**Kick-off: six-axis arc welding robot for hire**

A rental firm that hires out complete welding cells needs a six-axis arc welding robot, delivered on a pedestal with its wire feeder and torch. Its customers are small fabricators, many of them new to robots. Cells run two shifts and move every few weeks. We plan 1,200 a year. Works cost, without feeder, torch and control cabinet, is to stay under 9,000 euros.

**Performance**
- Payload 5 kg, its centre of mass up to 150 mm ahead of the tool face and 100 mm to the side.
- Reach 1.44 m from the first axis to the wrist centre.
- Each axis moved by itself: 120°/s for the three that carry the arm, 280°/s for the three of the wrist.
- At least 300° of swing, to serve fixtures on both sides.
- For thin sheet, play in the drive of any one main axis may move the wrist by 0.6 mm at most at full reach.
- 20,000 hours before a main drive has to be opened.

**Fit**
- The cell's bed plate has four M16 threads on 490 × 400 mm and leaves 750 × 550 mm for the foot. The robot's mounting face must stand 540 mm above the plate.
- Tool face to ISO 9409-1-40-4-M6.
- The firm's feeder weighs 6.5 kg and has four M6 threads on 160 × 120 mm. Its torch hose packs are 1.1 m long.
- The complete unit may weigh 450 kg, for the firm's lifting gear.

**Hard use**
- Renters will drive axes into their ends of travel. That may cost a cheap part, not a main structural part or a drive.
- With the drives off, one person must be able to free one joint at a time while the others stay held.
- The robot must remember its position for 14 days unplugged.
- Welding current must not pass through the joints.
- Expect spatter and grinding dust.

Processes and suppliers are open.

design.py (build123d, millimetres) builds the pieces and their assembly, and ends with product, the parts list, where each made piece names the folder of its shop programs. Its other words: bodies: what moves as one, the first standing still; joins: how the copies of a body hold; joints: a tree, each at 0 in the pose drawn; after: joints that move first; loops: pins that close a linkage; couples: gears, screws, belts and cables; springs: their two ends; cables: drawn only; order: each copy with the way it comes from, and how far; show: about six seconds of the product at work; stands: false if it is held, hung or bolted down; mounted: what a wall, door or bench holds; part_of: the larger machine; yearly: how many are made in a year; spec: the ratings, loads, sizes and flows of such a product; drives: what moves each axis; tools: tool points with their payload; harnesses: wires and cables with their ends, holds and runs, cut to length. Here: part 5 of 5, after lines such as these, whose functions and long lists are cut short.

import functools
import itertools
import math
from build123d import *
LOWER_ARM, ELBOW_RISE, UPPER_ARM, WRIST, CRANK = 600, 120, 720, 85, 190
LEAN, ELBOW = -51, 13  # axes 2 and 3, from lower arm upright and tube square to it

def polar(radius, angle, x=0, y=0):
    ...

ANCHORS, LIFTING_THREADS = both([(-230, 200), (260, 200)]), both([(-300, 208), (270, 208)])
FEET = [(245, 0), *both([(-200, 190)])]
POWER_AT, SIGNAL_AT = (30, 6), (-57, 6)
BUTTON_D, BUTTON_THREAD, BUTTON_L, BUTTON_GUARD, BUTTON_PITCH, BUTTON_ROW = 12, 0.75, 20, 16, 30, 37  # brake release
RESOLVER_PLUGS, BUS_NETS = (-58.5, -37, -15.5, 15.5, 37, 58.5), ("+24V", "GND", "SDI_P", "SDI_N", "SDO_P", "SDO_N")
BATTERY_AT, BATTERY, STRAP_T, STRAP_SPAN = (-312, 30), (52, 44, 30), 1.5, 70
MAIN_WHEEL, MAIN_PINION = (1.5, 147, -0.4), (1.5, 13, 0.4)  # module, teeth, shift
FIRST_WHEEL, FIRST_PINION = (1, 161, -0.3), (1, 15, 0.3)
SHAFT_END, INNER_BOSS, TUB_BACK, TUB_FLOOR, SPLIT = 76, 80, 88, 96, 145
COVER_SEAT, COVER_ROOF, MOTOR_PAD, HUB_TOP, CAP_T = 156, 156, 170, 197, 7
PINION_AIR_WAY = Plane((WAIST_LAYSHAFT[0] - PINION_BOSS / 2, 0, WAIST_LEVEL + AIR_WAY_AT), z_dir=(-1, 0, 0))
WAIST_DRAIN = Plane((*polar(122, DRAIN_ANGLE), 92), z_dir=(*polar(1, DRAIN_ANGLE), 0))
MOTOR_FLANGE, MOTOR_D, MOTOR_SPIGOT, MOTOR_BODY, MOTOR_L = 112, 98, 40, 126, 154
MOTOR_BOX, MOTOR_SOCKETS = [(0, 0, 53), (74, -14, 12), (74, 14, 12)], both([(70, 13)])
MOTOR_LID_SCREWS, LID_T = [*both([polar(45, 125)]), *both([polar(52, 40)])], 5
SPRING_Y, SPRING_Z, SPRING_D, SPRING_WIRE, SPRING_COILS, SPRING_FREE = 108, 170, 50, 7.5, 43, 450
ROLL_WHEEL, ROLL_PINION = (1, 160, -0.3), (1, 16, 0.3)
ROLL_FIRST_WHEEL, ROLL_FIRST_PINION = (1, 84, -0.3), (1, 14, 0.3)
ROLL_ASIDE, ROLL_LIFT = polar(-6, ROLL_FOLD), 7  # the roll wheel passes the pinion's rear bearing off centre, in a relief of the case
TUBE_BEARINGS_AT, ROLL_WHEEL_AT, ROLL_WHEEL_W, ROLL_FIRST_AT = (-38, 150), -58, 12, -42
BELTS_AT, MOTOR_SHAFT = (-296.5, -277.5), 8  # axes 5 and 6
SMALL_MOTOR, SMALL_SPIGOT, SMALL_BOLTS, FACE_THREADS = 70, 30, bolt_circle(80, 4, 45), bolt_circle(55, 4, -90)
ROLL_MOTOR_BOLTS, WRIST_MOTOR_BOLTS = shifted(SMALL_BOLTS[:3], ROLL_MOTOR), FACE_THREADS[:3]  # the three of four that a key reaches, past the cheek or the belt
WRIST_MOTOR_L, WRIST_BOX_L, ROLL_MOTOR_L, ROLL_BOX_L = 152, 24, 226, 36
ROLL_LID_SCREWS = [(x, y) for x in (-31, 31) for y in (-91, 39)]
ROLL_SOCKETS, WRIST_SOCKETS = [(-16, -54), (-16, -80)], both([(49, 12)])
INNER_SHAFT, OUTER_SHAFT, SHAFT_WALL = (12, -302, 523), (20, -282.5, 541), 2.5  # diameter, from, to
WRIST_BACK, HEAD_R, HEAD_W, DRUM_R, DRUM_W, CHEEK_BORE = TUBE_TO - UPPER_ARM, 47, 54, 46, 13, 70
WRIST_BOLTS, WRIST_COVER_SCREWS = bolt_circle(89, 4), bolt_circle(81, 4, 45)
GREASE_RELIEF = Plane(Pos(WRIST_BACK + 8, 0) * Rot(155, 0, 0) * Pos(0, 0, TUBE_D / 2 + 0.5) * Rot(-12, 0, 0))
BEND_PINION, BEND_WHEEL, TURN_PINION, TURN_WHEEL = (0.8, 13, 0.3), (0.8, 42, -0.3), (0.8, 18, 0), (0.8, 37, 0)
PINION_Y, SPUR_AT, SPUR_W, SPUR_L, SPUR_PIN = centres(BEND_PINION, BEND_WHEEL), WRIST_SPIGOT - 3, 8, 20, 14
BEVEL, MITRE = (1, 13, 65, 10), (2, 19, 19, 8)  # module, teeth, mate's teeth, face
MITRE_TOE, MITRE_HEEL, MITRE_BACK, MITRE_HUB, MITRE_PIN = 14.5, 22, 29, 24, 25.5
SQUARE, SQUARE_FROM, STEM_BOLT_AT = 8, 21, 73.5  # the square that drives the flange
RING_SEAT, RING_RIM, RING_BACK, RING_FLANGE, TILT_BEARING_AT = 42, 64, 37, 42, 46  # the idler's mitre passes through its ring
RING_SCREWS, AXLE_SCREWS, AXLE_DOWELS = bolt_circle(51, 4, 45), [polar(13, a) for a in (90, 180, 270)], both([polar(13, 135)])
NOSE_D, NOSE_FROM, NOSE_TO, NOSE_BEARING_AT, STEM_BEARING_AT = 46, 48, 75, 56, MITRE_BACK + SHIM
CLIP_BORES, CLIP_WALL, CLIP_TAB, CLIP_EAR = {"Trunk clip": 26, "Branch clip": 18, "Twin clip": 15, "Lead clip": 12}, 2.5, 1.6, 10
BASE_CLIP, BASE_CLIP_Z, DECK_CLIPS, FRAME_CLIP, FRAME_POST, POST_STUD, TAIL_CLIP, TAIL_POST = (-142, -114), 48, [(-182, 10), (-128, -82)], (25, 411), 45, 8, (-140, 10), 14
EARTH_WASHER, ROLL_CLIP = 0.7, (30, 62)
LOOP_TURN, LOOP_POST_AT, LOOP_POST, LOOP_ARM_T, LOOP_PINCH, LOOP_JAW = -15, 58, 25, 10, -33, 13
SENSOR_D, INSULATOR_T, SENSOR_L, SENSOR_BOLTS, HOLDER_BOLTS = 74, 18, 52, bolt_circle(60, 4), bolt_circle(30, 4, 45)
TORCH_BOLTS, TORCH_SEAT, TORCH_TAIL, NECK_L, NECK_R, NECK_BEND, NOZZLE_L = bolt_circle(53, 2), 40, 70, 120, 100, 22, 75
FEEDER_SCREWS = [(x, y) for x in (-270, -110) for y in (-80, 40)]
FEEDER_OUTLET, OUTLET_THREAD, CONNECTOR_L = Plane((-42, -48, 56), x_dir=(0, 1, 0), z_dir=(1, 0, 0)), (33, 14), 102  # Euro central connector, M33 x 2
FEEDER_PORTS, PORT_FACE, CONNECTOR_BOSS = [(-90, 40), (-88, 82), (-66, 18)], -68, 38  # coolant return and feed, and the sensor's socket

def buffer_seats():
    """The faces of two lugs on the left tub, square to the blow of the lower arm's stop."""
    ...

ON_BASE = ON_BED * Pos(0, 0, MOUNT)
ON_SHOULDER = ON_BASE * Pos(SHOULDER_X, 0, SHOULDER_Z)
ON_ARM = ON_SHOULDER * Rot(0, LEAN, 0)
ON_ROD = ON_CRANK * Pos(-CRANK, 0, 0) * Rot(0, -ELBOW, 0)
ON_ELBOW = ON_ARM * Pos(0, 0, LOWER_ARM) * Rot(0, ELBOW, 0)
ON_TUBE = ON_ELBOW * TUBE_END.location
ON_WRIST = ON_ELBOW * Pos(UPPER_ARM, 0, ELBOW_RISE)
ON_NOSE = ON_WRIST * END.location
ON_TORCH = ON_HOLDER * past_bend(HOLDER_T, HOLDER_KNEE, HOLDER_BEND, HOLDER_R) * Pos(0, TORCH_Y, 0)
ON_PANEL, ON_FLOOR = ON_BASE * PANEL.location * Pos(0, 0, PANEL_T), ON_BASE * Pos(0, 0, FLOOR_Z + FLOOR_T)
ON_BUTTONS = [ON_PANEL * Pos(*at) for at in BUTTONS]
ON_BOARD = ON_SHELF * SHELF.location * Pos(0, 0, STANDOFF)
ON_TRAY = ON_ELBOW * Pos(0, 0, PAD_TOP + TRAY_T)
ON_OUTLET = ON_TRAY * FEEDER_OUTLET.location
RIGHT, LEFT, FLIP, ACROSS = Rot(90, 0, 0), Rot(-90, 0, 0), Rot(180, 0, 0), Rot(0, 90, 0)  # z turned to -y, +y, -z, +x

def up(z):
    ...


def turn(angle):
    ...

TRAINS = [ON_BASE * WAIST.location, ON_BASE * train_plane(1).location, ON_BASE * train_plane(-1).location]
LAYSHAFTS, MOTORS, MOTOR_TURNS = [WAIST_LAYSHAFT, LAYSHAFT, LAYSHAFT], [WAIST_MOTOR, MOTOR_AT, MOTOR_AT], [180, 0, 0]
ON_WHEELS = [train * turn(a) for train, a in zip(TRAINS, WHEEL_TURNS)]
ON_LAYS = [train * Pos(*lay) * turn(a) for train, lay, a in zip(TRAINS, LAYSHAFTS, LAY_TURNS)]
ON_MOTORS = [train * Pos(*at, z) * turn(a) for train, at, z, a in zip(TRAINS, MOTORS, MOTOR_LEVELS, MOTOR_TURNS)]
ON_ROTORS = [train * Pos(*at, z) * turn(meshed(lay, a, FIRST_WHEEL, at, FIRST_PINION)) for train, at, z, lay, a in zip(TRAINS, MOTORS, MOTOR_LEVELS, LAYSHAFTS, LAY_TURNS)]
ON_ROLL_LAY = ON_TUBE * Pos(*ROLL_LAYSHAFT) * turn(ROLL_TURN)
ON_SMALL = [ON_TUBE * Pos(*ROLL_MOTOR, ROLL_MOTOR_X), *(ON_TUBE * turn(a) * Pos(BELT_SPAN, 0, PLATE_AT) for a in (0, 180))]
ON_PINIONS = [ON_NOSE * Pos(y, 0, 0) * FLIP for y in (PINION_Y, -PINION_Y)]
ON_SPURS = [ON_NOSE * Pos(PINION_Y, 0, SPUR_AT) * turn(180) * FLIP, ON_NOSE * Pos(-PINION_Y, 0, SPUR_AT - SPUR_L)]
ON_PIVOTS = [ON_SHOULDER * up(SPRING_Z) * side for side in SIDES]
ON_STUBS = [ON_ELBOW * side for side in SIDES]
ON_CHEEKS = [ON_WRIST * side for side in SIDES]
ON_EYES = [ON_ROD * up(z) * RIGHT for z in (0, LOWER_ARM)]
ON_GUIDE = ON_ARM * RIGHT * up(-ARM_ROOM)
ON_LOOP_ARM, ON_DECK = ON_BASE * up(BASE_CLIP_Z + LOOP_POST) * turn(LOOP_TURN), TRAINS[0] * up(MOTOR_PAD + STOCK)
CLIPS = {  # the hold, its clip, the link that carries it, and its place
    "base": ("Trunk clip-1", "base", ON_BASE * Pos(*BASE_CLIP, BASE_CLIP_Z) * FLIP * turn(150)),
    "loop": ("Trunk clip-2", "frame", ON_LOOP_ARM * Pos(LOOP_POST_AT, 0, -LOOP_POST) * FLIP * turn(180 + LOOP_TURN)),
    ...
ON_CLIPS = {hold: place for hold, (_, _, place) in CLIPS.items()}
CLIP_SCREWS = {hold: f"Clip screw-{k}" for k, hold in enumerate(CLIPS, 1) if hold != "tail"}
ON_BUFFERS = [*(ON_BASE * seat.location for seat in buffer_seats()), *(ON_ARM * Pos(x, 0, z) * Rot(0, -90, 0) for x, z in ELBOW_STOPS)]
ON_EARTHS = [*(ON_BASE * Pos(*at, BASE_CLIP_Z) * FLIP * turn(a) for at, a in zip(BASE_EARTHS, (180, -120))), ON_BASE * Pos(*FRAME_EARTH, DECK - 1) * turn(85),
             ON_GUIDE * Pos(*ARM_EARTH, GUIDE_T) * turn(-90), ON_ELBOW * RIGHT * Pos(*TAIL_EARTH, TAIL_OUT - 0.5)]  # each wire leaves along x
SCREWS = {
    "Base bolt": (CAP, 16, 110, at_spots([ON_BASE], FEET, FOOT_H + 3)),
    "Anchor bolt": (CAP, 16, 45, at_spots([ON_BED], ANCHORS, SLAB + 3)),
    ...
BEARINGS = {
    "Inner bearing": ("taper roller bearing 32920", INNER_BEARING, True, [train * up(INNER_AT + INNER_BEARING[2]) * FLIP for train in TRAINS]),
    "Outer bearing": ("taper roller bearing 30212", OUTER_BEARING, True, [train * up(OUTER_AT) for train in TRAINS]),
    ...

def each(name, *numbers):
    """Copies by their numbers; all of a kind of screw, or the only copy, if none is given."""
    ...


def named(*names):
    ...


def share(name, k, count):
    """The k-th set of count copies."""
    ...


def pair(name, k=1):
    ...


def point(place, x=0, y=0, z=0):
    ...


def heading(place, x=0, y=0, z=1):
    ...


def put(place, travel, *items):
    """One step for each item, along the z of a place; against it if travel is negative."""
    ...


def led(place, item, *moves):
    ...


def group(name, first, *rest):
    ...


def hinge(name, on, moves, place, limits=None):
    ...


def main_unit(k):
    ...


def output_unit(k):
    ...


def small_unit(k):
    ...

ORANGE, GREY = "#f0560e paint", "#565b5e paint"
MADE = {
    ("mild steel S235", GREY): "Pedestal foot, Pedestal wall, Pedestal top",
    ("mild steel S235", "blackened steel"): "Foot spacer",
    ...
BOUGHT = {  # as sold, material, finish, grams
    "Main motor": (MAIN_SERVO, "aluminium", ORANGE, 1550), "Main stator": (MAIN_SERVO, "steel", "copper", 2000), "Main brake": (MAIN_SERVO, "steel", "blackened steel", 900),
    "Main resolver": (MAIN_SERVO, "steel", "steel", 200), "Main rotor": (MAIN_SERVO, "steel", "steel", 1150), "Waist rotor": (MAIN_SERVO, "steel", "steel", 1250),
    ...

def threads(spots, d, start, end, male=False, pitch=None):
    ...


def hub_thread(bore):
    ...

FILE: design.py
MORE = {
    "Main motor": {"threads": threads(MOTOR_LID_SCREWS, 4, MOTOR_L, MOTOR_L - 10)},
    "Roll motor": {"threads": threads(ROLL_LID_SCREWS, 4, ROLL_MOTOR_L, ROLL_MOTOR_L - 10)},
    "Wrist motor": {"threads": threads(FACE_THREADS, 5, 0, 11)},
    "Oil plug": {"threads": threads([(0, 0)], 16, 0, -12, True, 1.5)},
    "Brake button": {"threads": threads([(0, 0)], BUTTON_D, 0, -12, True, BUTTON_THREAD)}, "Button nut": {"threads": threads([(0, 0)], BUTTON_D, 0, 3, pitch=BUTTON_THREAD)},
    "Buffer": {"threads": threads([(0, 0)], 6, 0, -10, True)},
    "Bevel ring": {"threads": threads(RING_SCREWS, 4, RING_BACK, RING_BACK - 6.5)},
    "Flange mitre": {"threads": threads([(0, 0)], 5, SQUARE_FROM - 0.5, MITRE_TOE)},
    "Bend pulley": {"threads": hub_thread(INNER_SHAFT[0])}, "Turn pulley": {"threads": hub_thread(OUTER_SHAFT[0])}, "Motor pulley": {"threads": hub_thread(MOTOR_SHAFT)},
    "Wire feeder": {"threads": threads(FEEDER_SCREWS, 6, 0, 14) + [{"male": True, "d": OUTLET_THREAD[0], "pitch": 2, "from": point(FEEDER_OUTLET.location), "to": point(FEEDER_OUTLET.location, z=OUTLET_THREAD[1])}]},
    "Torch connector": {"threads": threads([(0, 0)], OUTLET_THREAD[0], 0, OUTLET_THREAD[1] + 1, pitch=2)},
    **{name: {"threads": threads([(0, 0)], 6, 0, -10) + threads([(0, 0)], 6, -length, -length - POST_STUD, True)} for name, length in (("Frame post", FRAME_POST), ("Loop post", LOOP_POST))},
    "Anchor bolt": {"hosted": True},  # it goes into the cell's bed plate
    "Collision sensor": {"threads": threads(HOLDER_BOLTS, 6, SENSOR_L, SENSOR_L - 14)},
    "Belt": {"flexible": True}, "Circlip": {"flexible": True}, "Ring circlip": {"flexible": True}, "Hub circlip": {"flexible": True}, "Mark screw": {"finish": "blackened steel"},
    **{name: {"finish": ORANGE} for name in ("Lid bolt", "Cover bolt", "Cap screw", "Motor bolt", "Motor lid screw", "Pivot screw", "Stub screw", "Guide screw", "Case screw", "Box lid screw",
                                             "Belt cover screw", "Wrist bolt", "Wrist cover screw", "Grease screw", "Tail clip screw", "Drain plug", "Air way plug", "Arm plug", "Cover dowel")},
}
PIECES = {
    **{name: {"folder": name.lower().replace(" ", "_"), "material": material, "finish": finish} for (material, finish), names in MADE.items() for name in names.split(", ")},
    **{name: dict(zip(("bought", "material", "finish", "grams"), data)) for name, data in BOUGHT.items()},
    **{name: {"bought": f"{standard} M{m}x{length}"} for name, (standard, m, length, _) in SCREWS.items()},
    **{f"{name} {side}": {"bought": f"{kind}, {' x '.join(map(str, size))}", "material": "bearing steel 100Cr6", "finish": "ground steel"} for name, (kind, size, _, _) in BEARINGS.items() for side in ("inner", "outer")},
    "Washer": {"bought": "ISO7089 M16"}, "Flange washer": {"bought": "ISO7089 M6"}, "Guide washer": {"bought": "ISO7089 M6"}, "Clip nut": {"bought": "ISO4032 M6"},
    "Axle dowel": {"bought": "ISO2338 5x30"}, "Shaft dowel": {"bought": "ISO2338 8x18"}, "Cover dowel": {"bought": "ISO2338 8x28"}, "Case dowel": {"bought": "ISO2338 5x16"}, "Driving pin": {"bought": "ISO2338 4x12"},
    "Flange dowel": {"bought": "ISO2338 6x12"}, "Shaft O-ring": {"bought": "ORING 100x2"}, "Drum O-ring": {"bought": "ORING 76x2"},
}

# The shaft and the housing of each bearing
HOUSINGS, COVERS = ("Waist lid-1", "Frame-1", "Frame-1"), ("Frame-1", "Gear cover-1", "Right gear cover-1")
SEATS = {
    "Inner bearing": [(f"Output wheel-{k + 1}", HOUSINGS[k]) for k in range(3)],
    "Outer bearing": [(f"Output wheel-{k + 1}", COVERS[k]) for k in range(3)],
    "Pinion bearing": [(f"Pinion shaft-{k // 2 + 1}", (HOUSINGS, COVERS)[k % 2][k // 2]) for k in range(6)],
    "Support bearing": [("Bearing carrier-1", "Lower arm-1")],
    "Elbow bearing": [("Stub shaft-1", "Lower arm-1"), ("Stub shaft-2", "Lower arm-1")],
    "Rod bearing": [("Crank pin-1", "Rod eye-1"), ("Tail pin-1", "Rod eye-2")],
    "Tube bearing": [("Tube spindle-1", "Elbow housing-1")] * 2,
    "Small bearing": [("Roll pinion-1", "Elbow housing-1"), ("Roll pinion-1", "Drive carrier-1"), ("Tilt axle-1", "Wrist cover-1"), ("Tilt axle-1", "Wrist cover-2")],
    "Shaft bearing": [("Outer shaft-1", "Drive carrier-1"), ("Turn pinion-1", "Tube ring-1")],
    "Nose bearing": [("Tool flange-1", "Tilt housing-1")],
    "Stem bearing": [("Tool flange-1", "Tilt housing-1")],
    "Bevel bearing": [("Bevel pinion-1", "Wrist fork-1"), ("Bevel pinion-2", "Wrist fork-1")],
    "Pilot bearing": [("Bend pinion-1", "Wrist fork-1")],
}
RINGS = [(ring_copy, seat) for name, seats in SEATS.items() for k, both_seats in enumerate(seats) for ring_copy, seat in zip(pair(name, k + 1), both_seats)]
ROTORS = ("Waist rotor-1", "Main rotor-1", "Main rotor-2")
BODIES = {
    "base": named("Base", "Output wheel-1"),
    "frame": named("Frame", "Waist lid", "Gear cover-1", "Right gear cover-1", "Waist cap", "Bearing carrier", "Lid bolt", "Lid plug", "Drain plug", "Tub plug", "Cover bolt", "Cap screw", "Motor bolt", "Motor lid screw", "Carrier bolt", "Pivot screw",
                   "Air way plug", "Loop arm", "Loop arm screw", "Loop post", "Waist seal", "Cable liner", "Trunk grommet", "Earth washer-3", "Earth screw-3")
    + [copy for name in ("Hub cap", "Spring pivot", "Spring roller", "Spring bracket", "Balance spring") for copy in each(name, 1, 2)] + each("Frame post", 1, 2, 3) + each("Cover dowel", 1, 2, 3) + each("Cover diamond pin", 1, 2, 3)
    + [copy for k in (1, 2, 3) for copy in (*main_unit(k), f"Motor lid-{k}", f"Output seal-{k}")] + share("Oil plug", 0, 3) + share("Buffer", 0, 2),
    **{f"pinion {k}": [f"Pinion shaft-{k}", f"Intermediate wheel-{k}", f"Key-{k}", f"Pinion shim-{k}"] for k in (1, 2, 3)},
    **{f"rotor {k}": [ROTORS[k - 1]] for k in (1, 2, 3)},
    "lower arm": named("Lower arm", "Cable guide", "Guide screw", "Arm plug", "Earth washer-4", "Earth screw-4") + output_unit(2) + each("Buffer", 3, 4) + each("Elbow seal", 1, 2) + each("Guide washer", 1, 2),
    "crank": named("Crank", "Crank pin", "Rod spacer-1", "Pin washer-1", "Pin screw-1") + output_unit(3),
    "rod": named("Rod tube") + each("Rod eye", 1, 2) + each("Circlip", 1, 2),
    "upper arm": named("Elbow housing", "Drive carrier", "Motor plate", "Belt cover", "Box lid", "Tail pin", "Tube seal", "Wheel seal", "Feeder tray", "Wire feeder", "Torch connector", "Tail post", "Clip nut", "Tail clip screw",
                       "Stub screw", "Roll motor screw", "Case screw", "Box lid screw", "Plate bolt", "Wrist motor screw", "Belt cover screw", "Tray bolt", "Feeder screw", "Earth washer-5", "Earth screw-5")
    + each("Stub shaft", 1, 2) + each("Elbow shim", 1, 2) + each("Spring roller", 3, 4) + each("Rod spacer", 2, 3) + each("Pin washer", 2, 3, 4) + each("Pin screw", 2, 3, 4) + named("Case dowel", "Case diamond pin") + [copy for k in (1, 2, 3) for copy in small_unit(k)],
    "tube": named("Tube spindle", "Arm tube", "Tube pad", "Tube ring", "Wheel spacer", "Roll wheel", "Roll wheel screw", "Wrist fork", "Wrist bolt", "Keeper screw", "Wrist cover screw", "Grease screw",
                  "Grease plug", "Tube shim", "Ring circlip", "Clocking diamond pin-1") + each("Wrist cover", 1, 2) + each("Pinion needles", 1, 2),
    "pinion 4": named("Roll pinion", "Roll intermediate wheel", "Roll key"),
    "rotor 4": named("Roll rotor"),
    "rotor 5": named("Wrist rotor-1", "Motor pulley-1", "Pulley screw-2"),
    "rotor 6": named("Wrist rotor-2", "Motor pulley-2", "Pulley screw-4"),
    "shaft 5": named("Inner shaft", "Bend pinion", "Bend pulley", "Pulley screw-1"),
    "shaft 6": named("Outer shaft", "Turn pinion", "Turn pulley", "Pulley screw-3", "Collar screw") + each("Shaft bush", 1, 2) + each("Shaft collar", 1, 2),
    "pinion 5": named("Bevel pinion-1", "Bend wheel", "Spur pin-1"),
    "pinion 6": named("Bevel pinion-2", "Turn wheel", "Spur pin-2"),
    "hand": named("Tilt housing", "Tilt axle", "Bevel ring-1", "Axle screw", "Nose seal", "Thrust washer", "Idler shim")
    + each("Bevel shim", 1, 2) + each("Drum O-ring", 1, 2) + each("Axle dowel", 1, 2) + share("Ring screw", 0, 4),
    "idler": named("Idler sleeve", "Bevel ring-2", "Idler needles-1") + each("Driving pin", 1, 2) + share("Ring screw", 1, 4),
    "mitre": named("Idler mitre", "Idler needles-2"),
    "flange": named("Tool flange", "Stem sleeve", "Flange mitre", "Stem bolt", "Bevel shim-3", "Flange dowel", "Insulator", "Collision sensor", "Torch holder", "Torch", "Flange screw", "Sensor screw", "Holder screw", "Torch screw")
    + share("Flange washer", 0, 4) + each("Clocking diamond pin", 2, 3),
}
BODIES["upper arm"] += each("Belt", 1, 2)
for hold, (clip, link, _) in CLIPS.items():
    BODIES[link] += [clip, CLIP_SCREWS[hold]] if hold in CLIP_SCREWS else [clip]
for members in BODIES.values():
    members += [ring_copy for ring_copy, seat in RINGS if seat in members]

SLIDING = ("Pilot bearing inner-1", "Nose bearing inner-1", "Stem bearing inner-1", "Shaft bearing outer-2",
           *(copy for name in ("Shaft bearing inner", "Rod bearing inner", "Elbow bearing inner", "Tube bearing outer", "Small bearing outer") for copy in each(name, 1, 2)))
PRESSED = [  # rings, dowels, spring pins and seals that are drawn at the size of their seat grip by their k5, m6 or sprung oversize
    *(fit for fit in RINGS if fit[0] not in SLIDING), ("Stop pin-1", "Base-1"), ("Tube seal-1", "Elbow housing-1"), ("Wheel seal-1", "Drive carrier-1"), ("Nose seal-1", "Tilt housing-1"),
    *(fit for k in (1, 2, 3) for fit in ((f"Output seal-{k}", HOUSINGS[k - 1]), (f"Shaft dowel-{k}", f"Output wheel-{k}"), (f"Intermediate wheel-{k}", f"Pinion shaft-{k}"))),
    *(fit for k in (1, 2, 3) for fit in ((f"Cover dowel-{k}", "Frame-1"), (f"Cover diamond pin-{k}", COVERS[k - 1]))),
    ("Case dowel-1", "Elbow housing-1"), ("Case diamond pin-1", "Drive carrier-1"), *((copy, "Wrist fork-1") for copy in each("Pinion needles", 1, 2)),
    ("Roll intermediate wheel-1", "Roll pinion-1"), ("Bend pinion-1", "Inner shaft-1"), ("Turn pinion-1", "Outer shaft-1"), ("Tube spindle-1", "Arm tube-1"), ("Tube ring-1", "Arm tube-1"),
    ("Waist seal-1", "Waist cap-1"), ("Cable liner-1", "Waist cap-1"), ("Trunk grommet-1", "Cable liner-1"), ("Idler needles-1", "Idler sleeve-1"), ("Idler needles-2", "Idler mitre-1"),
    ("Flange mitre-1", "Tool flange-1"), ("Flange dowel-1", "Tool flange-1"), ("Clocking diamond pin-1", "Tube ring-1"), ("Clocking diamond pin-2", "Insulator-1"), ("Clocking diamond pin-3", "Collision sensor-1"),
    *((f"{name}-{k}", seat) for k in (1, 2) for name, seat in (("Shaft bush", "Outer shaft-1"), ("Elbow seal", "Lower arm-1"), ("Driving pin", "Idler sleeve-1"), ("Axle dowel", "Tilt axle-1"), ("Spur pin", f"Bevel pinion-{k}"))),
]
WELDED = [  # MAG fillet welds, leg 4; under the pedestal's top all seams stop 25 short of the front base bolt's axis, to spare its thread and let its tip pass
    *((wall, other) for wall in each("Pedestal wall", 1, 2) for other in named("Pedestal foot", "Pedestal top")), ("Pedestal wall-1", "Pedestal wall-2"),
    ("Rod eye-1", "Rod tube-1"), ("Rod eye-2", "Rod tube-1"), ("Tube pad-1", "Arm tube-1"),
]
CLAMPED = [("Bend pulley-1", "Inner shaft-1"), ("Turn pulley-1", "Outer shaft-1"), *((f"Motor pulley-{k}", f"Wrist rotor-{k}") for k in (1, 2)), ("Loop arm-1", "Cable liner-1")]


def pinion_cup(k, number, travel):
    return put(TRAINS[k - 1], travel, f"Pinion bearing outer-{number}")


def clipped(hold, place, *way):
    """A clip is closed round the harness and screwed down."""
    return led(place, CLIPS[hold][0], *way) + led(place, CLIP_SCREWS.get(hold, "Clip nut"), *way)


def train_mouth(k, *way):
    """The inner bearing, the seal and its ring go in from the output side."""
    track = group(f"track {k}", f"Seal ring-{k}", put(TRAINS[k - 1], 30, f"Shaft O-ring-{k}"))
    return track + [step for item in (pair("Inner bearing", k), f"Output seal-{k}", f"@track {k}") for step in led(ON_BASE, item, *way)]


def train_inside(k):
    """The pinion shaft takes its wheel and both cones on the press. It is laid in mesh with the output wheel, and the two go in together."""
    train, lay = TRAINS[k - 1], ON_LAYS[k - 1]
    pinion = group(f"pinion {k}", f"Pinion shaft-{k}", put(lay * ACROSS, 20, f"Key-{k}"), put(train, 60, f"Intermediate wheel-{k}", f"Pinion shim-{k}", f"Pinion bearing inner-{2 * k}"),
                   put(train, -30, f"Pinion bearing inner-{2 * k - 1}"))
    gears = group(f"gears {k}", f"Output wheel-{k}", put(train, -40, f"Shaft dowel-{k}"), led(train, f"@pinion {k}", (*LAYSHAFTS[k - 1], 0)))
    return pinion + gears + pinion_cup(k, 2 * k - 1, 160) + put(train, 200, f"@gears {k}")


def train_top(k):
    train = TRAINS[k - 1]
    cover = group(f"cover {k}", COVERS[k - 1], pinion_cup(k, 2 * k, -60), put(train, -40, f"Cover diamond pin-{k}"))
    return cover + put(train, 120, f"Cover dowel-{k}", f"@cover {k}")


def train_outside(k, cap, travel):
    closing = put(TRAINS[k - 1], travel, pair("Outer bearing", k), f"Hub shim-{k}", f"Hub circlip-{k}") + led(TRAINS[k - 1], cap, (0, 0, 50), (320, 0, 0))
    return closing + put(TRAINS[k - 1], travel, share("Cap screw", k, 3) if k > 1 else share("Cap screw", 0, 6), f"Oil plug-{k}",
                         [*main_unit(k), ROTORS[k - 1]], share("Motor bolt", k - 1, 4), f"Motor lid-{k}", share("Motor lid screw", k - 1, 4))


def shoulder_train(k):
    return train_inside(k) + put(TRAINS[k - 1], 220, share("Shaft bolt", k - 1, 7)) + train_top(k) + put(TRAINS[k - 1], 140, share("Cover bolt", k - 2, 11)) + train_outside(k, f"Hub cap-{k - 1}", 200)


# The gearboxes of axes 1 to 3 run in oil; axis 4 and the wrist are packed with grease
ORDER = [
    {"put": ["Base-1"]}, *put(ON_BASE, 120, "Stop pin", "Zero mark", "Mark screw"),
    *group("waist", "Waist lid", train_mouth(1, (0, 0, -60)), train_inside(1), train_top(1), put(ON_BASE, -100, "Lid bolt", "Lid plug"), put(WAIST_DRAIN.location, 60, "Drain plug"), put(PINION_AIR_WAY.location, 100, "Air way plug")),

    *group("waist cap", "Waist cap", put(ON_BASE, -30, "Waist seal")),
    *put(ON_BASE, 600, "@waist", share("Shaft bolt", 0, 7)), *train_outside(1, "@waist cap", 520), *put(ON_BASE, 620, "Cable liner"),
    *put(ON_BASE, -120, "Loop arm", "Loop post"), *led(ON_LOOP_ARM, "Loop arm screw", (0, 28, 0), (0, 0, -120)),
    *train_mouth(2, (0, -70, 0), (0, 0, 300)), *train_mouth(3, (0, 70, 0), (0, 0, 300)),
    *(step for y, pieces in ((30, each("Tub plug", 1, 2, 3, 4)), (-30, each("Tub plug", 5, 6, 7, 8))) for copy in pieces for step in led(ON_BASE, copy, (0, y, 0), (0, 0, 400))),
    *(step for k, seat in enumerate(buffer_seats()) for step in put(seat.location, 250, f"Buffer-{k + 1}")),
    *put(ON_BASE, 480, each("Frame post", 1, 2)), *led(ON_BASE, "Frame post-3", (0, -40, 0), (0, 0, 400)),
    *group("lower arm", "Lower arm", led(ON_WHEELS[2], "Crank", (0, 0, -34), (300, 0, 0)), put(TRAINS[2], 60, pair("Support bearing"), "Bearing carrier"),
           put(ON_GUIDE, 30, "Arm plug"), put(ON_BUFFERS[2], 120, each("Buffer", 3, 4)), *(put(stub, 60, pair("Elbow bearing", k + 1), f"Elbow seal-{k + 1}") for k, stub in enumerate(ON_STUBS))),
    *put(ON_BASE, 400, "@lower arm"), *shoulder_train(2), *put(TRAINS[2], 160, "Carrier bolt"), *shoulder_train(3),
    *group("hand", "Tilt housing", led(ON_NOSE, pair("Stem bearing"), (0, 0, -10), (60, 0, 0)), put(ON_NOSE, 80, "Stem sleeve", pair("Nose bearing"), "Nose seal"), *(put(cheek, 20, f"Drum O-ring-{k + 1}") for k, cheek in enumerate(ON_CHEEKS))),
    *group("axle", "Tilt axle", put(ON_CHEEKS[0], -110, "Bevel ring-1"), put(ON_CHEEKS[0], 30, share("Ring screw", 0, 4))),
    *group("mitre", "Idler mitre", put(ON_CHEEKS[1], 30, "Idler needles-2")), *group("idler", "Idler sleeve", put(ON_CHEEKS[1], -50, "Idler needles-1", "@mitre"),
           put(ON_CHEEKS[1] * ACROSS, 30, "Driving pin-1"), put(ON_CHEEKS[1] * ACROSS, -30, "Driving pin-2"), put(ON_CHEEKS[1], -50, "Bevel ring-2"), put(ON_CHEEKS[1], 30, share("Ring screw", 1, 4))),
    *group("wrist", "Wrist fork", put(ON_NOSE, -130, each("Bevel pinion", 1, 2), each("Pinion needles", 1, 2), pair("Bevel bearing"), pair("Bevel bearing", 2), pair("Pilot bearing"), "Keeper screw", "Bend wheel"),
           put(ON_SPURS[0] * ACROSS, -60, "Spur pin-1"), put(ON_NOSE, -40, "Turn wheel"), put(ON_SPURS[1] * ACROSS, -60, "Spur pin-2"), put(ON_NOSE, 110, "@hand"),
           put(ON_CHEEKS[0], 80, "Bevel shim-3", "Flange mitre"), put(ON_NOSE, 90, "Tool flange", "Stem bolt"),
           put(ON_CHEEKS[0], 120, "@axle", each("Axle dowel", 1, 2), "Axle screw", "Bevel shim-1"), put(ON_CHEEKS[1], 70, "@idler", "Thrust washer", "Idler shim", "Bevel shim-2", "Grease plug-1"),
           put(ON_WRIST * GREASE_RELIEF.location, 30, "Grease plug-2"),
           *(put(cheek, 30, pair("Small bearing", k + 3), f"Wrist cover-{k + 1}", share("Wrist cover screw", k, 4), f"Grease screw-{k + 1}") for k, cheek in enumerate(ON_CHEEKS))),
    *group("tube", "Arm tube", put(ON_ELBOW, 30, "Tube pad"), put(ON_TUBE, 60, "Tube ring"), put(ON_TUBE, -260, "Tube spindle", "Tube seal", pair("Tube bearing", 2)), put(ON_TUBE, 70, pair("Shaft bearing", 2), "Ring circlip", "Clocking diamond pin-1")),
    *group("shafts", "Outer shaft", put(ON_TUBE, 50, "Shaft bush-2", "Turn pinion"), put(ON_TUBE, -70, "Shaft collar-1", pair("Shaft bearing"), "Shaft collar-2", "Shaft bush-1"),
           put(ON_TUBE * ACROSS, 30, "Collar screw"), put(ON_TUBE, -860, "Inner shaft"), put(ON_TUBE, 100, "Bend pinion")),
    *group("roll pinion", "Roll pinion", put(ON_ROLL_LAY * ACROSS, 20, "Roll key"), put(ON_TUBE, 40, "Roll intermediate wheel", pair("Small bearing")), put(ON_TUBE, -20, pair("Small bearing", 2))),
    *group("carrier", "Drive carrier", put(ON_TUBE, 30, "Wheel seal", "Case diamond pin")),
    *group("wrist motors", "Motor plate", put(ON_TUBE, 220, [*small_unit(2), "Wrist rotor-1"], [*small_unit(3), "Wrist rotor-2"]), put(ON_TUBE, -70, "Wrist motor screw")),
    *group("upper arm", "Elbow housing", put(ON_TUBE, 280, [*small_unit(1), "Roll rotor-1"], "Box lid", "Box lid screw", "@tube"),
           *(led(ON_TUBE, f"Roll motor screw-{k + 1}", (0, 0, 24), (0, 5 * y, 0)) for k, (_, y) in enumerate(ROLL_MOTOR_BOLTS)),
           put(ON_TUBE, -260, pair("Tube bearing"), "Wheel spacer", "@roll pinion", "Tube shim"), led(ON_TUBE, "Roll wheel", (0, 0, -ROLL_LIFT), (*ROLL_ASIDE, 0), (0, 0, -260)),
           put(ON_TUBE, -260, "Roll wheel screw", "Case dowel", "@carrier", "Case screw"), put(ON_TUBE, -900, "@shafts"),
           put(ON_TUBE, -240, "@wrist motors", "Plate bolt", "Turn pulley", "Motor pulley-2", "Bend pulley", "Motor pulley-1"), *(put(place, 130, f"Pulley screw-{k + 1}") for k, place in enumerate(SCREWS["Pulley screw"][3])),
           [{"put": [copy], "in_place": "wound"} for copy in each("Belt", 2, 1)], put(ON_TUBE, -70, "Belt cover", "Belt cover screw"), put(ON_TUBE, 60, "@wrist"),
           *(led(ON_NOSE, f"Wrist bolt-{k + 1}", (0, 0, 24), (x, y, 0)) for k, (x, y) in enumerate(WRIST_BOLTS)),
           put(ON_CLIPS["tail"], -90, "Tail clip screw"), led(ON_ELBOW, "Tail post", (0, -28, 0), (0, 0, -120))),
    *group("rod", "Rod tube", put(ON_ROD, -40, "Rod eye-1"), put(ON_ROD, 40, "Rod eye-2"), *(put(eye, 40, pair("Rod bearing", k + 1), f"Circlip-{k + 1}", f"Rod spacer-{k + 1}") for k, eye in enumerate(ON_EYES)), put(ON_EYES[1], -40, "Rod spacer-3")),
    *put(ON_ROD, 700, "@rod"), *led(ON_EYES[0], "Crank pin", (0, 0, -62), (0, 300, 0), (0, 0, -300)),
    *(step for copy in ("Pin washer-1", "Pin screw-1") for step in led(ON_EYES[0], copy, (0, 0, 22), (0, 300, 0), (0, 0, 300))),
    *put(ON_ELBOW, 250, "@upper arm"),
    *(step for k, stub in enumerate(ON_STUBS, 1) for step in group(f"stub {k}", f"Stub shaft-{k}", put(stub, -60, f"Elbow shim-{k}")) + put(stub, 320, f"@stub {k}", share("Stub screw", k - 1, 4))),
    *put(ON_EYES[1], -420, "Tail pin"), *put(ON_EYES[1], 300, "Pin washer-2", "Pin screw-2"),
    *(step for k, (stub, pivot) in enumerate(zip(ON_STUBS, ON_PIVOTS)) for step in [
        {"put": [f"Balance spring-{k + 1}"], "turn": {"at": point(stub), "axis": [0, 1, 0], "angle": -12}, "from": heading(stub), "travel": 280},
        *put(stub, 260, f"Spring roller-{k + 3}", f"Pin washer-{k + 3}", f"Pin screw-{k + 3}"),
        *led(pivot, f"Spring roller-{k + 1}", (0, 0, -30), (400, 0, 0)), *led(pivot, f"Spring pivot-{k + 1}", (0, 0, -60), (400, 0, 0)), *put(pivot, 220, f"Spring bracket-{k + 1}", f"Pivot screw-{k + 1}")]),
    *group("guide", "Cable guide", clipped("root", ON_GUIDE, (0, 0, 40)), clipped("arm", ON_GUIDE, (0, 0, 40)), put(ON_GUIDE, 40, "Earth washer-4", "Earth screw-4")),
    *put(ON_ARM, -800, "@guide"), *(step for k in (1, 2) for copy in (f"Guide washer-{k}", f"Guide screw-{k}") for step in led(ON_ARM, copy, (0, 19, 0), (400, 0, 0))),
    *led(ON_BASE, "Trunk grommet", (0, 0, 40), (-400, 0, 0)), *(step for copy in ("Earth washer-3", "Earth screw-3") for step in led(ON_BASE, copy, (0, 0, 20), (-300, 0, 0))),
    *put(ON_BASE, -80, each("Earth washer", 1, 2), each("Earth screw", 1, 2)), *put(ON_EARTHS[4], 300, "Earth washer-5", "Earth screw-5"),
    *(step for hold in ("base", "loop", "tower", "cheek", "roll", "bend", "turn", "rear") for step in clipped(hold, ON_CLIPS[hold], (0, 0, 300))),
    *(step for hold in ("left", "right") for step in clipped(hold, ON_BASE, (0, 0, 20), (-300, 0, 0))), *clipped("shoulder", ON_ARM, (0, -32, 0), (0, 0, 300), (0, 400, 0)),
    *clipped("tail", ON_ELBOW, (0, -28, 0), (40, 0, -120), (0, 400, 0)),
    *group("floor", "Floor plate", put(ON_BASE, 60, "Glide mat", "Mat screw", "Battery stop screw", "Battery", "Battery strap", "Strap screw")), *put(ON_BASE, -80, "@floor", "Floor screw"),
    *group("panel", "Connector plate", put(ON_PANEL, 50, "Power socket", "Signal socket", "Power socket screw", "Signal socket screw"), put(ON_PANEL, -120, "Board shelf", "Shelf screw"),
           put(ON_BOARD, 100, share("Board spacer", 0, 6)), led(ON_BOARD, "Measurement board", (0, 0, 2), (120, 0, 0)), put(ON_BOARD, 100, "Board screw"),
           put(ON_PANEL, 50, *([f"Brake button-{k}", f"Button plunger-{k}"] for k in range(1, 7))), put(ON_PANEL, -120, share("Button nut", 0, 6))), *put(ON_PANEL, 120, "@panel", "Panel screw"),
    *group("pedestal", "Pedestal foot", put(ON_BASE, 500, "Pedestal wall-1", "Pedestal wall-2"), put(ON_BASE, 60, "Pedestal top", each("Guide sleeve", 1, 2), each("Foot spacer", 1, 2, 3))), *put(ON_BASE, -60, "@pedestal"),
    *(step for k, (x, y) in enumerate(FEET) for copy in (f"Washer-{k + 1}", f"Base bolt-{k + 1}") for step in led(ON_BASE, copy, (0, 0, 115), (x, y, 0))),
    *group("feeder", "Feeder tray", put(ON_TRAY, 50, "Wire feeder"), put(ON_TRAY, -140, "Feeder screw")), *put(ON_TRAY, 300, "@feeder", "Tray bolt"), *put(ON_OUTLET, 900, "Torch connector"),
    *(step for k, (_, y) in enumerate(ANCHORS, 1) for copy in (f"Washer-{k + len(FEET)}", f"Anchor bolt-{k}") for step in led(ON_BASE, copy, (0, 0, 60), (0, y, 0))),
    *put(ON_NOSE, 80, "Flange dowel", "Insulator", share("Flange washer", 0, 4), "Flange screw", "Clocking diamond pin-2", "Collision sensor", "Sensor screw", "Clocking diamond pin-3"),
    *group("torch", "Torch holder", put(ON_TORCH, 300, "Torch", "Torch screw")), *put(ON_NOSE, 60, "@torch", "Holder screw"),
]


def geared(follows, drive, ratio, follower, driver):
    return {"follows": follows, "drive": drive, "ratio": ratio, "between": named(follower, driver)}


def drive(axis, motor, rotor, rated, peak, speed, **more):
    return {"joint": f"axis {axis}", "by": named(motor, rotor), "rated": rated, "peak": peak, "speed": speed, "brake": True, **more}


def resolver_nets(axis):
    """Three twisted pairs, each with its own return, and the screen."""
    return "EXC", "EXC_N", f"SIN{axis}", f"SIN{axis}_N", f"COS{axis}", f"COS{axis}_N", "GND"


def motor_nets(axis):
    """Phases, earth, brake, thermistor and screen."""
    return f"U{axis}", f"V{axis}", f"W{axis}", "PE", f"BRAKE{axis}", "BRAKE_0V", f"PTC{axis}", f"PTC{axis}_N", "PE"


def cores(nets, colours, amps):
    return [[net, str(pin), str(pin), colour, a] for pin, (net, colour, a) in enumerate(zip(nets, colours, amps), 1)]


def wires(start, end, size, nets, colours, amps):
    return [[net, f"{start}.{k + 1}", f"{end}.{k + 1}", f"{size} {colour}", a] for k, (net, colour, a) in enumerate(zip(nets, colours.split(), amps))]


def past_jacket(axis, core, section):
    """A motor cable's core goes on from the jacket's end: the brake's to the common tab of its own button, the others to the power socket."""
    net, pin, _, colour, amps = core
    end = f"button{axis}.1" if net == f"BRAKE{axis}" else f"drive{axis}.{pin}"
    return [net, f"jacket{axis}.{pin}", end, colour if "mm2" in colour else f"{section} mm2 {colour.replace('screen', 'green-yellow')}", amps]


def earth_lug(k):
    return {"on": f"Earth screw-{k}", "by": "ring M6", "at": point(ON_EARTHS[k - 1], z=EARTH_WASHER), "out": heading(ON_EARTHS[k - 1], 1, 0, 0), "row": heading(ON_EARTHS[k - 1]), "after": f"Earth screw-{k}"}


def plug(copy, kind, place, at, **more):
    return {"on": copy, "by": kind, "at": point(place, *at), "out": heading(place, z=-1), **more}


def clip_hold(hold):
    copy, _, place = CLIPS[hold]
    bore = CLIP_BORES[copy.partition("-")[0]]
    return {"by": copy, "at": point(place, -bore / 2 - CLIP_EAR, 0, bore / 2 + CLIP_WALL), "along": heading(place, 0, 1, 0), "after": CLIP_SCREWS.get(hold, "Clip nut-1")}


def run(start, length, end, place=ON_BASE, *way):
    return [start, length, *(point(place, *at) for at in way), end]


def sleeved(*course):
    return {"via": run(*course), "cover": "braid"}


def tied(*course):
    return {"via": run(*course), "cover": "ties"}


def torch_lead(name, cable, fitting, boss_at, port, length, *way):
    """A lead that comes out of the torch's connector and is plugged into the feeder."""
    return {"name": name, "cables": [{**cable, "from": "torch", "to": "feeder"}], "runs": [run("torch", length, "feeder", ON_ELBOW, *way)],
            "ends": {"torch": plug("Torch connector-1", "lead", ON_OUTLET * RIGHT, (*boss_at, -CONNECTOR_BOSS)), "feeder": plug("Wire feeder-1", fitting, ON_TRAY * Pos(PORT_FACE, *port) * ACROSS * FLIP, ())}}


PAIRS, BOND = "white brown green yellow grey pink", "2.5 mm2 PTFE flex green-yellow"
MOTOR_CORES = ("brown", "black", "grey", "green-yellow", "red 0.25 mm2", "blue 0.25 mm2", "white 0.14 mm2", "violet 0.14 mm2", "screen")
SOCKETS = [*((f"Main motor-{k + 1}", place, MOTOR_SOCKETS, MOTOR_BODY - 8) for k, place in enumerate(ON_MOTORS)), ("Roll motor-1", ON_SMALL[0], ROLL_SOCKETS, ROLL_MOTOR_L - ROLL_BOX_L - 6),
           *((f"Wrist motor-{k}", ON_SMALL[k], WRIST_SOCKETS, WRIST_MOTOR_L - WRIST_BOX_L - 6) for k in (1, 2))]
BRAKE_AMPS = (0.6, 0.6, 0.6, 0.3, 0.3, 0.3)
JACKET_END, TAB_AT = 38, 3  # the motor cables' jackets end behind the connector plate; a button's tabs stand off its axis
BONDED = ("base earth", "frame earth", "arm earth", "tail earth")
ENDS, LEADS = {name: earth_lug(k) for k, name in enumerate(BONDED, 2)}, []
WIRES = [["PE", f"{start}.1", f"{end}.1", BOND, 0] for start, end in zip(BONDED, BONDED[1:])]
for axis, (motor, place, (power, signal), level) in enumerate(SOCKETS, 1):
    ENDS[f"drive{axis}"] = plug("Power socket-1", "ferrule", ON_PANEL, (POWER_AT[0] + 10 * (axis - 3.5), POWER_AT[1], -10), row=heading(ON_PANEL, 0, 1, 0), pitch=3.8)
    ENDS[f"jacket{axis}"] = {"by": "strip", "at": point(ON_PANEL, POWER_AT[0] + 8 * (axis - 3.5), POWER_AT[1], -JACKET_END), "along": heading(ON_PANEL * Rot(0, 10 * (axis - 3.5), 0))}
    ENDS[f"button{axis}"] = plug(f"Brake button-{axis}", "spade 2.8", ON_BUTTONS[axis - 1], (0, -TAB_AT, -BUTTON_L), keyed="by its length and label")
    ENDS[f"motor{axis}"] = plug(motor, "M17 9", place, (*power, level), fitted_in_place=True, keyed="by its length and label")
    ENDS[f"input{axis}"] = {"board": "Measurement board-1", "ref": f"J{axis}", "keyed": "by its length and label"}
    ENDS[f"resolver{axis}"] = plug(motor, "M12 12", place, (*signal, level), fitted_in_place=True, keyed="by its length and label")
    section, d, phase = (0.5, 7.3, 3.2) if axis < 4 else (0.34, 6.9, 1.1)
    motor_cores = cores(motor_nets(axis), MOTOR_CORES, (*[phase] * 3, 0, *[BRAKE_AMPS[axis - 1]] * 2, 0.01, 0.01, 0))
    WIRES += [past_jacket(axis, core, section) for core in motor_cores]
    LEADS += [{"kind": f"8x{section} screened robot cable 600 V", "d": d, "from": f"jacket{axis}", "to": f"motor{axis}", "cores": motor_cores},
              {"kind": "3x2x0.14 screened robot cable", "d": 5, "from": f"input{axis}", "to": f"resolver{axis}", "cores": cores(resolver_nets(axis), [*PAIRS.split(), "screen"], [0.02] * 7)}]
# From button to button, the standing 24 V goes to the make contact (tab 1) and the brake relay's feed to the break contact (tab 2).
RELEASE_ENDS = {"socket": plug("Power socket-1", "ferrule", ON_PANEL, (POWER_AT[0] - 35, POWER_AT[1] + 10, -10), row=heading(ON_PANEL, 0, 1, 0), pitch=4.5),
                **{f"contacts{axis}": plug(f"Brake button-{axis}", "solder", place, (0, TAB_AT, -BUTTON_L), row=heading(place, 1, 0, 0), pitch=5) for axis, place in enumerate(ON_BUTTONS, 1)}}
RELEASE_LINKS = list(itertools.pairwise(RELEASE_ENDS))
RELEASE_WIRES = [wire for k, link in enumerate(RELEASE_LINKS) for wire in wires(*link, "0.5 mm2", ("BRAKE_24V", "BRAKE_FEED"), "orange red", [round(sum(BRAKE_AMPS[k:]), 1)] * 2)]
HOLDS = {
    **{hold: clip_hold(hold) for hold in CLIPS},
    "waist": {"by": "Trunk grommet-1", "at": point(TRAINS[0], z=HUB_TOP + CAP_T - 4.5), "along": [0, 0, 1], "after": "Trunk grommet-1"},
    "power": {"at": point(ON_PANEL, *POWER_AT, -95), "along": heading(ON_PANEL)},
}
SPIRAL = [(*polar(r, angle), 30) for r, angle in ((163, 250), (147, 282), (126, 318), (108, 0), (92, 50), (90, 110), (102, 164), (116, 209), (117, 252), (100, 296))]
RUNS = [
    # The leads to the connector plate have the slack to draw it out with its shelf.
    *(run(f"jacket{axis}", length, "power") for axis, length in enumerate((62, 59, 57, 57, 59, 62), 1)),
    *(run(f"jacket{axis}", 25, f"drive{axis}") for axis in range(1, 7)),
    *(run(f"jacket{axis}", length, f"button{axis}") for axis, length in enumerate((115, 95, 75, 55, 50, 60), 1)),
    tied("power", 250, "base", ON_BASE, (-212, -5, 55), (-200, 45, 55), (-168, 30, 44), (-158, -35, 35)),
    *(run(f"input{axis}", 310, "base", ON_BASE, (-205, y / 2 + 50, 28), (-172, 45, 28)) for axis, y in enumerate(RESOLVER_PLUGS, 1)),
    run("base earth", 95, "base"), run("waist", 185, "frame earth", ON_BASE, (-28, 8, 285), (-80, 22, 270), (-94, 4, 256), (-96, -20, 248)), run("root", 96, "arm earth"), run("cheek", 100, "tail earth"),
    sleeved("base", 950, "loop", ON_BASE, *SPIRAL),
    sleeved("loop", 308, "waist", ON_BASE, (59, 25, 30), (17, 33, 39), (-6, 8, 66), (0, 0, 120)),
    tied("waist", 235, "left", ON_BASE, (-30, 0, 292), (-90, -8, 290)),
    tied("waist", 195, "right", ON_BASE, (-28, -16, 292), (-85, -45, 288)),
    run("left", 138, "motor1", ON_BASE, (-232, 45, 272)), run("left", 170, "resolver1", ON_BASE, (-230, 40, 280)),
    tied("left", 270, "tower", ON_BASE, (-240, 50, 258), (-228, 125, 242)), run("tower", 165, "motor2"), run("tower", 180, "resolver2"),
    run("right", 180, "motor3"), run("right", 180, "resolver3"),
    sleeved("waist", 235, "shoulder", ON_BASE, (-8, 30, 305), (-28, 38, 375)),
    sleeved("shoulder", 270, "root", ON_BASE, (115, 30, 460), (128, 27, 520)),
    sleeved("root", 212, "arm"),
    sleeved("arm", 465, "tail", ON_ARM, (45, 12, 520), (20, 10, 605), (-50, 15, 612)),
    tied("tail", 285, "cheek", ON_ELBOW, (-200, 26, 38), (-250, -25, 30), (-200, -78, 26)),
    tied("cheek", 175, "roll"), run("roll", 109, "motor4"), run("roll", 118, "resolver4"),
    tied("tail", 150, "rear"),
    tied("rear", 240, "bend", ON_ELBOW, (-370, 72, 84)), tied("rear", 290, "turn", ON_ELBOW, (-380, -44, 84)),
    *(run(hold, length, f"{end}{axis}") for hold, axis in (("bend", 5), ("turn", 6)) for end, length in (("motor", 104), ("resolver", 116))),
]
# The torch's hose pack is 1100 long and bows out to the right; the wrist's farthest pose takes 950 of it. A rubber cuff stiffens each end.
HOSE_ENDS = [["upper arm", point(ON_OUTLET, z=CONNECTOR_L), heading(ON_OUTLET)], ["upper arm", point(ON_OUTLET, z=CONNECTOR_L + 100), heading(ON_OUTLET)],
             ["flange", point(ON_TORCH, z=-TORCH_TAIL - 100), heading(ON_TORCH)], ["flange", point(ON_TORCH, z=-TORCH_TAIL), heading(ON_TORCH)]]
HOSE_BOW = [["upper arm", point(ON_ELBOW, *at), heading(ON_ELBOW, *way)] for at, way in (((310, -125, 215), (7, -16, -9)), ((460, -265, 230), (16, -4, 11)), ((600, -150, 365), (5, 19, 4)))]
MAIN_RATIO, BEVEL_RATIO = MAIN_WHEEL[1] / MAIN_PINION[1], BEVEL[2] / BEVEL[1]

product = {
    "name": "Six-axis arc welding robot",
    "yearly": 1200,
    "pieces": {name: {**data, **MORE.get(name, {})} for name, data in PIECES.items()},
    "bodies": BODIES,
    "joins": [[*fit, "press"] for fit in PRESSED] + [[*seam, "weld"] for seam in WELDED] + [[*hub, "clamp"] for hub in CLAMPED],
    "joints": [
        hinge("axis 1", "base", "frame", TRAINS[0] * up(SPLIT), [-170, 170]),
        hinge("axis 2", "frame", "lower arm", ON_SHOULDER * LEFT, [-70 - LEAN, 70 - LEAN]),
        hinge("axis 3", "lower arm", "upper arm", ON_ELBOW * LEFT, [-65 - ELBOW, 70 - ELBOW]),  # the controller also keeps the tube within 108 degrees above level
        hinge("axis 4", "upper arm", "tube", ON_TUBE, [-150, 150]),
        hinge("axis 5", "tube", "hand", ON_CHEEKS[0], [-115, 115]),
        hinge("axis 6", "hand", "flange", ON_NOSE * up(NOSE_BEARING_AT), [-300, 300]),
        hinge("crank", "frame", "crank", TRAINS[2] * up(SPLIT)),
        hinge("rod", "crank", "rod", ON_EYES[0]),
        *(hinge(f"pinion {k + 1}", "frame", f"pinion {k + 1}", place * up(SPLIT)) for k, place in enumerate(ON_LAYS)),
        *(hinge(f"rotor {k + 1}", "frame", f"rotor {k + 1}", place) for k, place in enumerate(ON_ROTORS)),
        hinge("pinion 4", "upper arm", "pinion 4", ON_ROLL_LAY * up(ROLL_WHEEL_AT)),
        *(hinge(f"rotor {k + 4}", "upper arm", f"rotor {k + 4}", place) for k, place in enumerate(ON_SMALL)),
        hinge("shaft 5", "tube", "shaft 5", ON_NOSE * up(SPUR_AT)),
        hinge("shaft 6", "tube", "shaft 6", ON_NOSE * up(SPUR_AT - SPUR_L)),
        *(hinge(f"pinion {k + 5}", "tube", f"pinion {k + 5}", place * FLIP * up(WRIST_BACK)) for k, place in enumerate(ON_PINIONS)),
        hinge("idler", "tube", "idler", ON_CHEEKS[1] * up(RING_BACK)),
        hinge("mitre", "hand", "mitre", ON_CHEEKS[1] * up(MITRE_PIN)),  # idler and mitre are pinned and turn as one, by the sum of axes 5 and 6
    ],
    "loops": [{"between": ["rod", "upper arm"], "at": point(ON_EYES[1]), "axis": [0, 1, 0]},
              {"between": ["idler", "mitre"], "at": point(ON_CHEEKS[1], MITRE_HUB / 2 - 2, 0, MITRE_PIN), "axis": heading(ON_NOSE)}],
    "couples": [
        *(geared(f"pinion {k}", joint, way * MAIN_RATIO, f"Pinion shaft-{k}", f"Output wheel-{k}") for k, joint, way in ((1, "axis 1", 1), (2, "axis 2", -1), (3, "crank", -1))),
        *(geared(f"rotor {k}", f"pinion {k}", -FIRST_WHEEL[1] / FIRST_PINION[1], ROTORS[k - 1], f"Intermediate wheel-{k}") for k in (1, 2, 3)),
        geared("pinion 4", "axis 4", -ROLL_WHEEL[1] / ROLL_PINION[1], "Roll pinion", "Roll wheel"),
        geared("rotor 4", "pinion 4", -ROLL_FIRST_WHEEL[1] / ROLL_FIRST_PINION[1], "Roll rotor", "Roll intermediate wheel"),
        geared("pinion 5", "axis 5", BEVEL_RATIO, "Bevel pinion-1", "Bevel ring-1"),
        geared("shaft 5", "pinion 5", -BEND_WHEEL[1] / BEND_PINION[1], "Bend pinion", "Bend wheel"),
        geared("mitre", "axis 6", -1, "Idler mitre", "Flange mitre"),
        geared("pinion 6", "idler", BEVEL_RATIO, "Bevel pinion-2", "Bevel ring-2"),
        geared("shaft 6", "pinion 6", -TURN_WHEEL[1] / TURN_PINION[1], "Turn pinion", "Turn wheel"),
        {"follows": "rotor 5", "drive": "shaft 5", "between": ["Motor pulley-1", "Bend pulley-1"], "belt": "Belt-1"},
        {"follows": "rotor 6", "drive": "shaft 6", "between": ["Motor pulley-2", "Turn pulley-1"], "belt": "Belt-2"},
    ],
    "springs": [{"copy": f"Balance spring-{k + 1}", "from": ["frame", point(pivot, z=SPRING_Y)], "to": ["upper arm", point(stub, z=SPRING_Y)]} for k, (pivot, stub) in enumerate(zip(ON_PIVOTS, ON_STUBS))],
    # At 70 degrees of lean the two springs take 480 N m off the drive of axis 2.
    "drives": [
        drive(1, "Main motor-1", ROTORS[0], 340, 500, 120),
        drive(2, "Main motor-2", ROTORS[1], 340, 750, 120),
        drive(3, "Main motor-3", ROTORS[2], 340, 400, 120, **{"with": "axis 2"}),  # it turns the crank, which works the elbow by the rod
        drive(4, "Roll motor", "Roll rotor", 25, 35, 280),
        drive(5, "Wrist motor-1", "Wrist rotor-1", 22, 30, 280, **{"with": "axis 4"}),
        drive(6, "Wrist motor-2", "Wrist rotor-2", 8, 12, 280, **{"with": "axis 5"}),
    ],
    "tools": [{"on": "Tool flange-1", "at": point(ON_NOSE, z=WRIST), "payload_kg": 5}],
    # Rails, all from the cabinet, which is left out:
    #   drives     three phases of 230 V for each motor, by the power socket; axes 1 to 3 draw 3.2 A (7.5 A peak), axes 4 to 6 draw 1.1 A (2 A peak)
    #   brakes     24 V, 2.7 A in all, by the power socket; 0.6 A each on axes 1 to 3 and 0.3 A on axes 4 to 6. Each brake's core, BRAKEn, lies on the common tab of button n on the connector plate.
    #              At rest the button joins it to BRAKE_FEED, which the brake relay switches; pressed, it parts it from that feed and joins it to the standing BRAKE_24V, so that this brake alone opens.
    #              The returns lie fast on the earthed 0 V, so that an earth fault blows the cabinet's fuse and the brakes close
    #   measuring  24 V, 0.06 A, by the signal socket and the bus wires to J7; the board fuses it and switches it down to 5 V
    #   backup     7.2 V from the battery to J8; the board then reads the resolvers in short bursts and goes on counting turns
    # Motor and brake of axis n: servo drive n by row n of the power socket, the brake relay by button n, and the cable from "jacket" n to "motor" n, which also earths the motor.
    # Resolver of axis n: input Jn of the measurement board, by the screened cable from "input" n to "resolver" n.
    # Base, frame, lower and upper arm are bonded in a chain from the power socket, with twin-wire lugs. Each motor's thermistor reaches the cabinet by the motor's cable. The plugs grip and seal on the cables' jackets.
    # The stop buttons on cabinet and pendant open the drives' contactors and the brake relay.
    # The welder's hose pack, which brings current, gas and wire to the feeder and reads the collision sensor, is left out with the welder
    "harnesses": [
        {"name": "Robot", "after": "@guide", "ends": ENDS, "holds": HOLDS, "runs": RUNS, "wires": WIRES, "cables": LEADS},
        {"name": "Bus", "after": "Board screw-1", "runs": [{"via": run("socket", 90, "board"), "cover": "twisted"}], "wires": wires("socket", "board", "AWG26", BUS_NETS, PAIRS, (0.15, 0.15, 0.03, 0.03, 0.03, 0.03)),
         "ends": {"socket": plug("Signal socket-1", "solder", ON_PANEL, (*SIGNAL_AT, -10), row=heading(ON_PANEL, 1, 0, 0), pitch=2.5), "board": {"board": "Measurement board-1", "ref": "J7"}}},
        {"name": "Brake release", "after": "Button nut-1", "ends": RELEASE_ENDS, "wires": RELEASE_WIRES, "runs": [run(start, 105 if start == "socket" else 45, end) for start, end in RELEASE_LINKS]},
        {"name": "Earth", "after": "@guide", "runs": [run("socket", 300, "base", ON_BASE, (-262, -60, 125), (-250, -112, 110))], "wires": [["PE", "socket.1", "base.1", BOND, 0]],
         "ends": {"socket": plug("Power socket-1", "ferrule", ON_PANEL, (POWER_AT[0] + 36, POWER_AT[1] - 14, -10)), "base": earth_lug(1)}},
        {"name": "Battery", "after": "Floor screw-1", "runs": [run("pack", 260, "board", ON_BASE, (-272, 90, 28), (-262, 122, 70))], "wires": [["VBAT", "pack.1", "board.1", "AWG24 red", 0.1], ["GND", "pack.2", "board.2", "AWG24 black", 0.1]],
         "ends": {"pack": plug("Battery-1", "lead", ON_FLOOR * Pos(*BATTERY_AT, 12) * turn(180) * ACROSS, (0, -10, -BATTERY[0] / 2), row=[0, 1, 0], pitch=2.5), "board": {"board": "Measurement board-1", "ref": "J8"}}},
        torch_lead("Coolant return", {"kind": "PU hose 8x5 red", "d": 8}, "fitting", (-6, 68), FEEDER_PORTS[0], 330, (45, -60, 400), (-10, -80, 340)),
        torch_lead("Coolant feed", {"kind": "PU hose 8x5 blue", "d": 8}, "fitting", (6, 68), FEEDER_PORTS[1], 230, (20, -50, 385), (-15, -80, 345)),
        torch_lead("Sensor lead", {"kind": "2x0.34 cable grey", "d": 5, "cores": cores(("CRASH", "CRASH_N"), ("brown", "blue"), (0.05, 0.05))}, "M12 4", (0, 84), FEEDER_PORTS[2], 640,
                   (80, -50, 385), (160, -58, 395), (235, -85, 345), (250, -125, 270), (200, -110, 205), (90, -75, 222)),
    ],
    # The torch's hose pack is the Bowden conduit through which the feeder pushes the welding wire.
    "cables": [{"d": d, "finish": "black rubber", "through": through} for d, through in ((34, HOSE_ENDS[:2] + HOSE_BOW + HOSE_ENDS[2:]), (40, HOSE_ENDS[:2]), (40, HOSE_ENDS[2:]))],
    "order": ORDER,
    "show": [
        {"move": {"axis 1": -35, "axis 2": 70, "axis 3": -8, "axis 4": 30, "axis 5": 25, "axis 6": -30}, "seconds": 1.6},
        {"move": {"axis 1": -30, "axis 2": 88, "axis 3": -8, "axis 4": 25, "axis 5": 5, "axis 6": -40}, "seconds": 0.7},
        {"move": {"axis 1": 30, "axis 2": 88, "axis 3": -8, "axis 4": -25, "axis 5": 5, "axis 6": 40}, "seconds": 2.2, "steady": True},
        {"move": {"axis 1": 20, "axis 2": 55, "axis 3": -30, "axis 4": -50, "axis 5": 50, "axis 6": 60}, "seconds": 0.9},
        {"move": {f"axis {k}": 0 for k in range(1, 7)}, "seconds": 1.1},
    ],
    "stands": False,
    "mounted": named("Pedestal foot"),
    "part_of": "arc welding cell",
    "spec": {"grams": 225000 + 128000 + 12000},
}
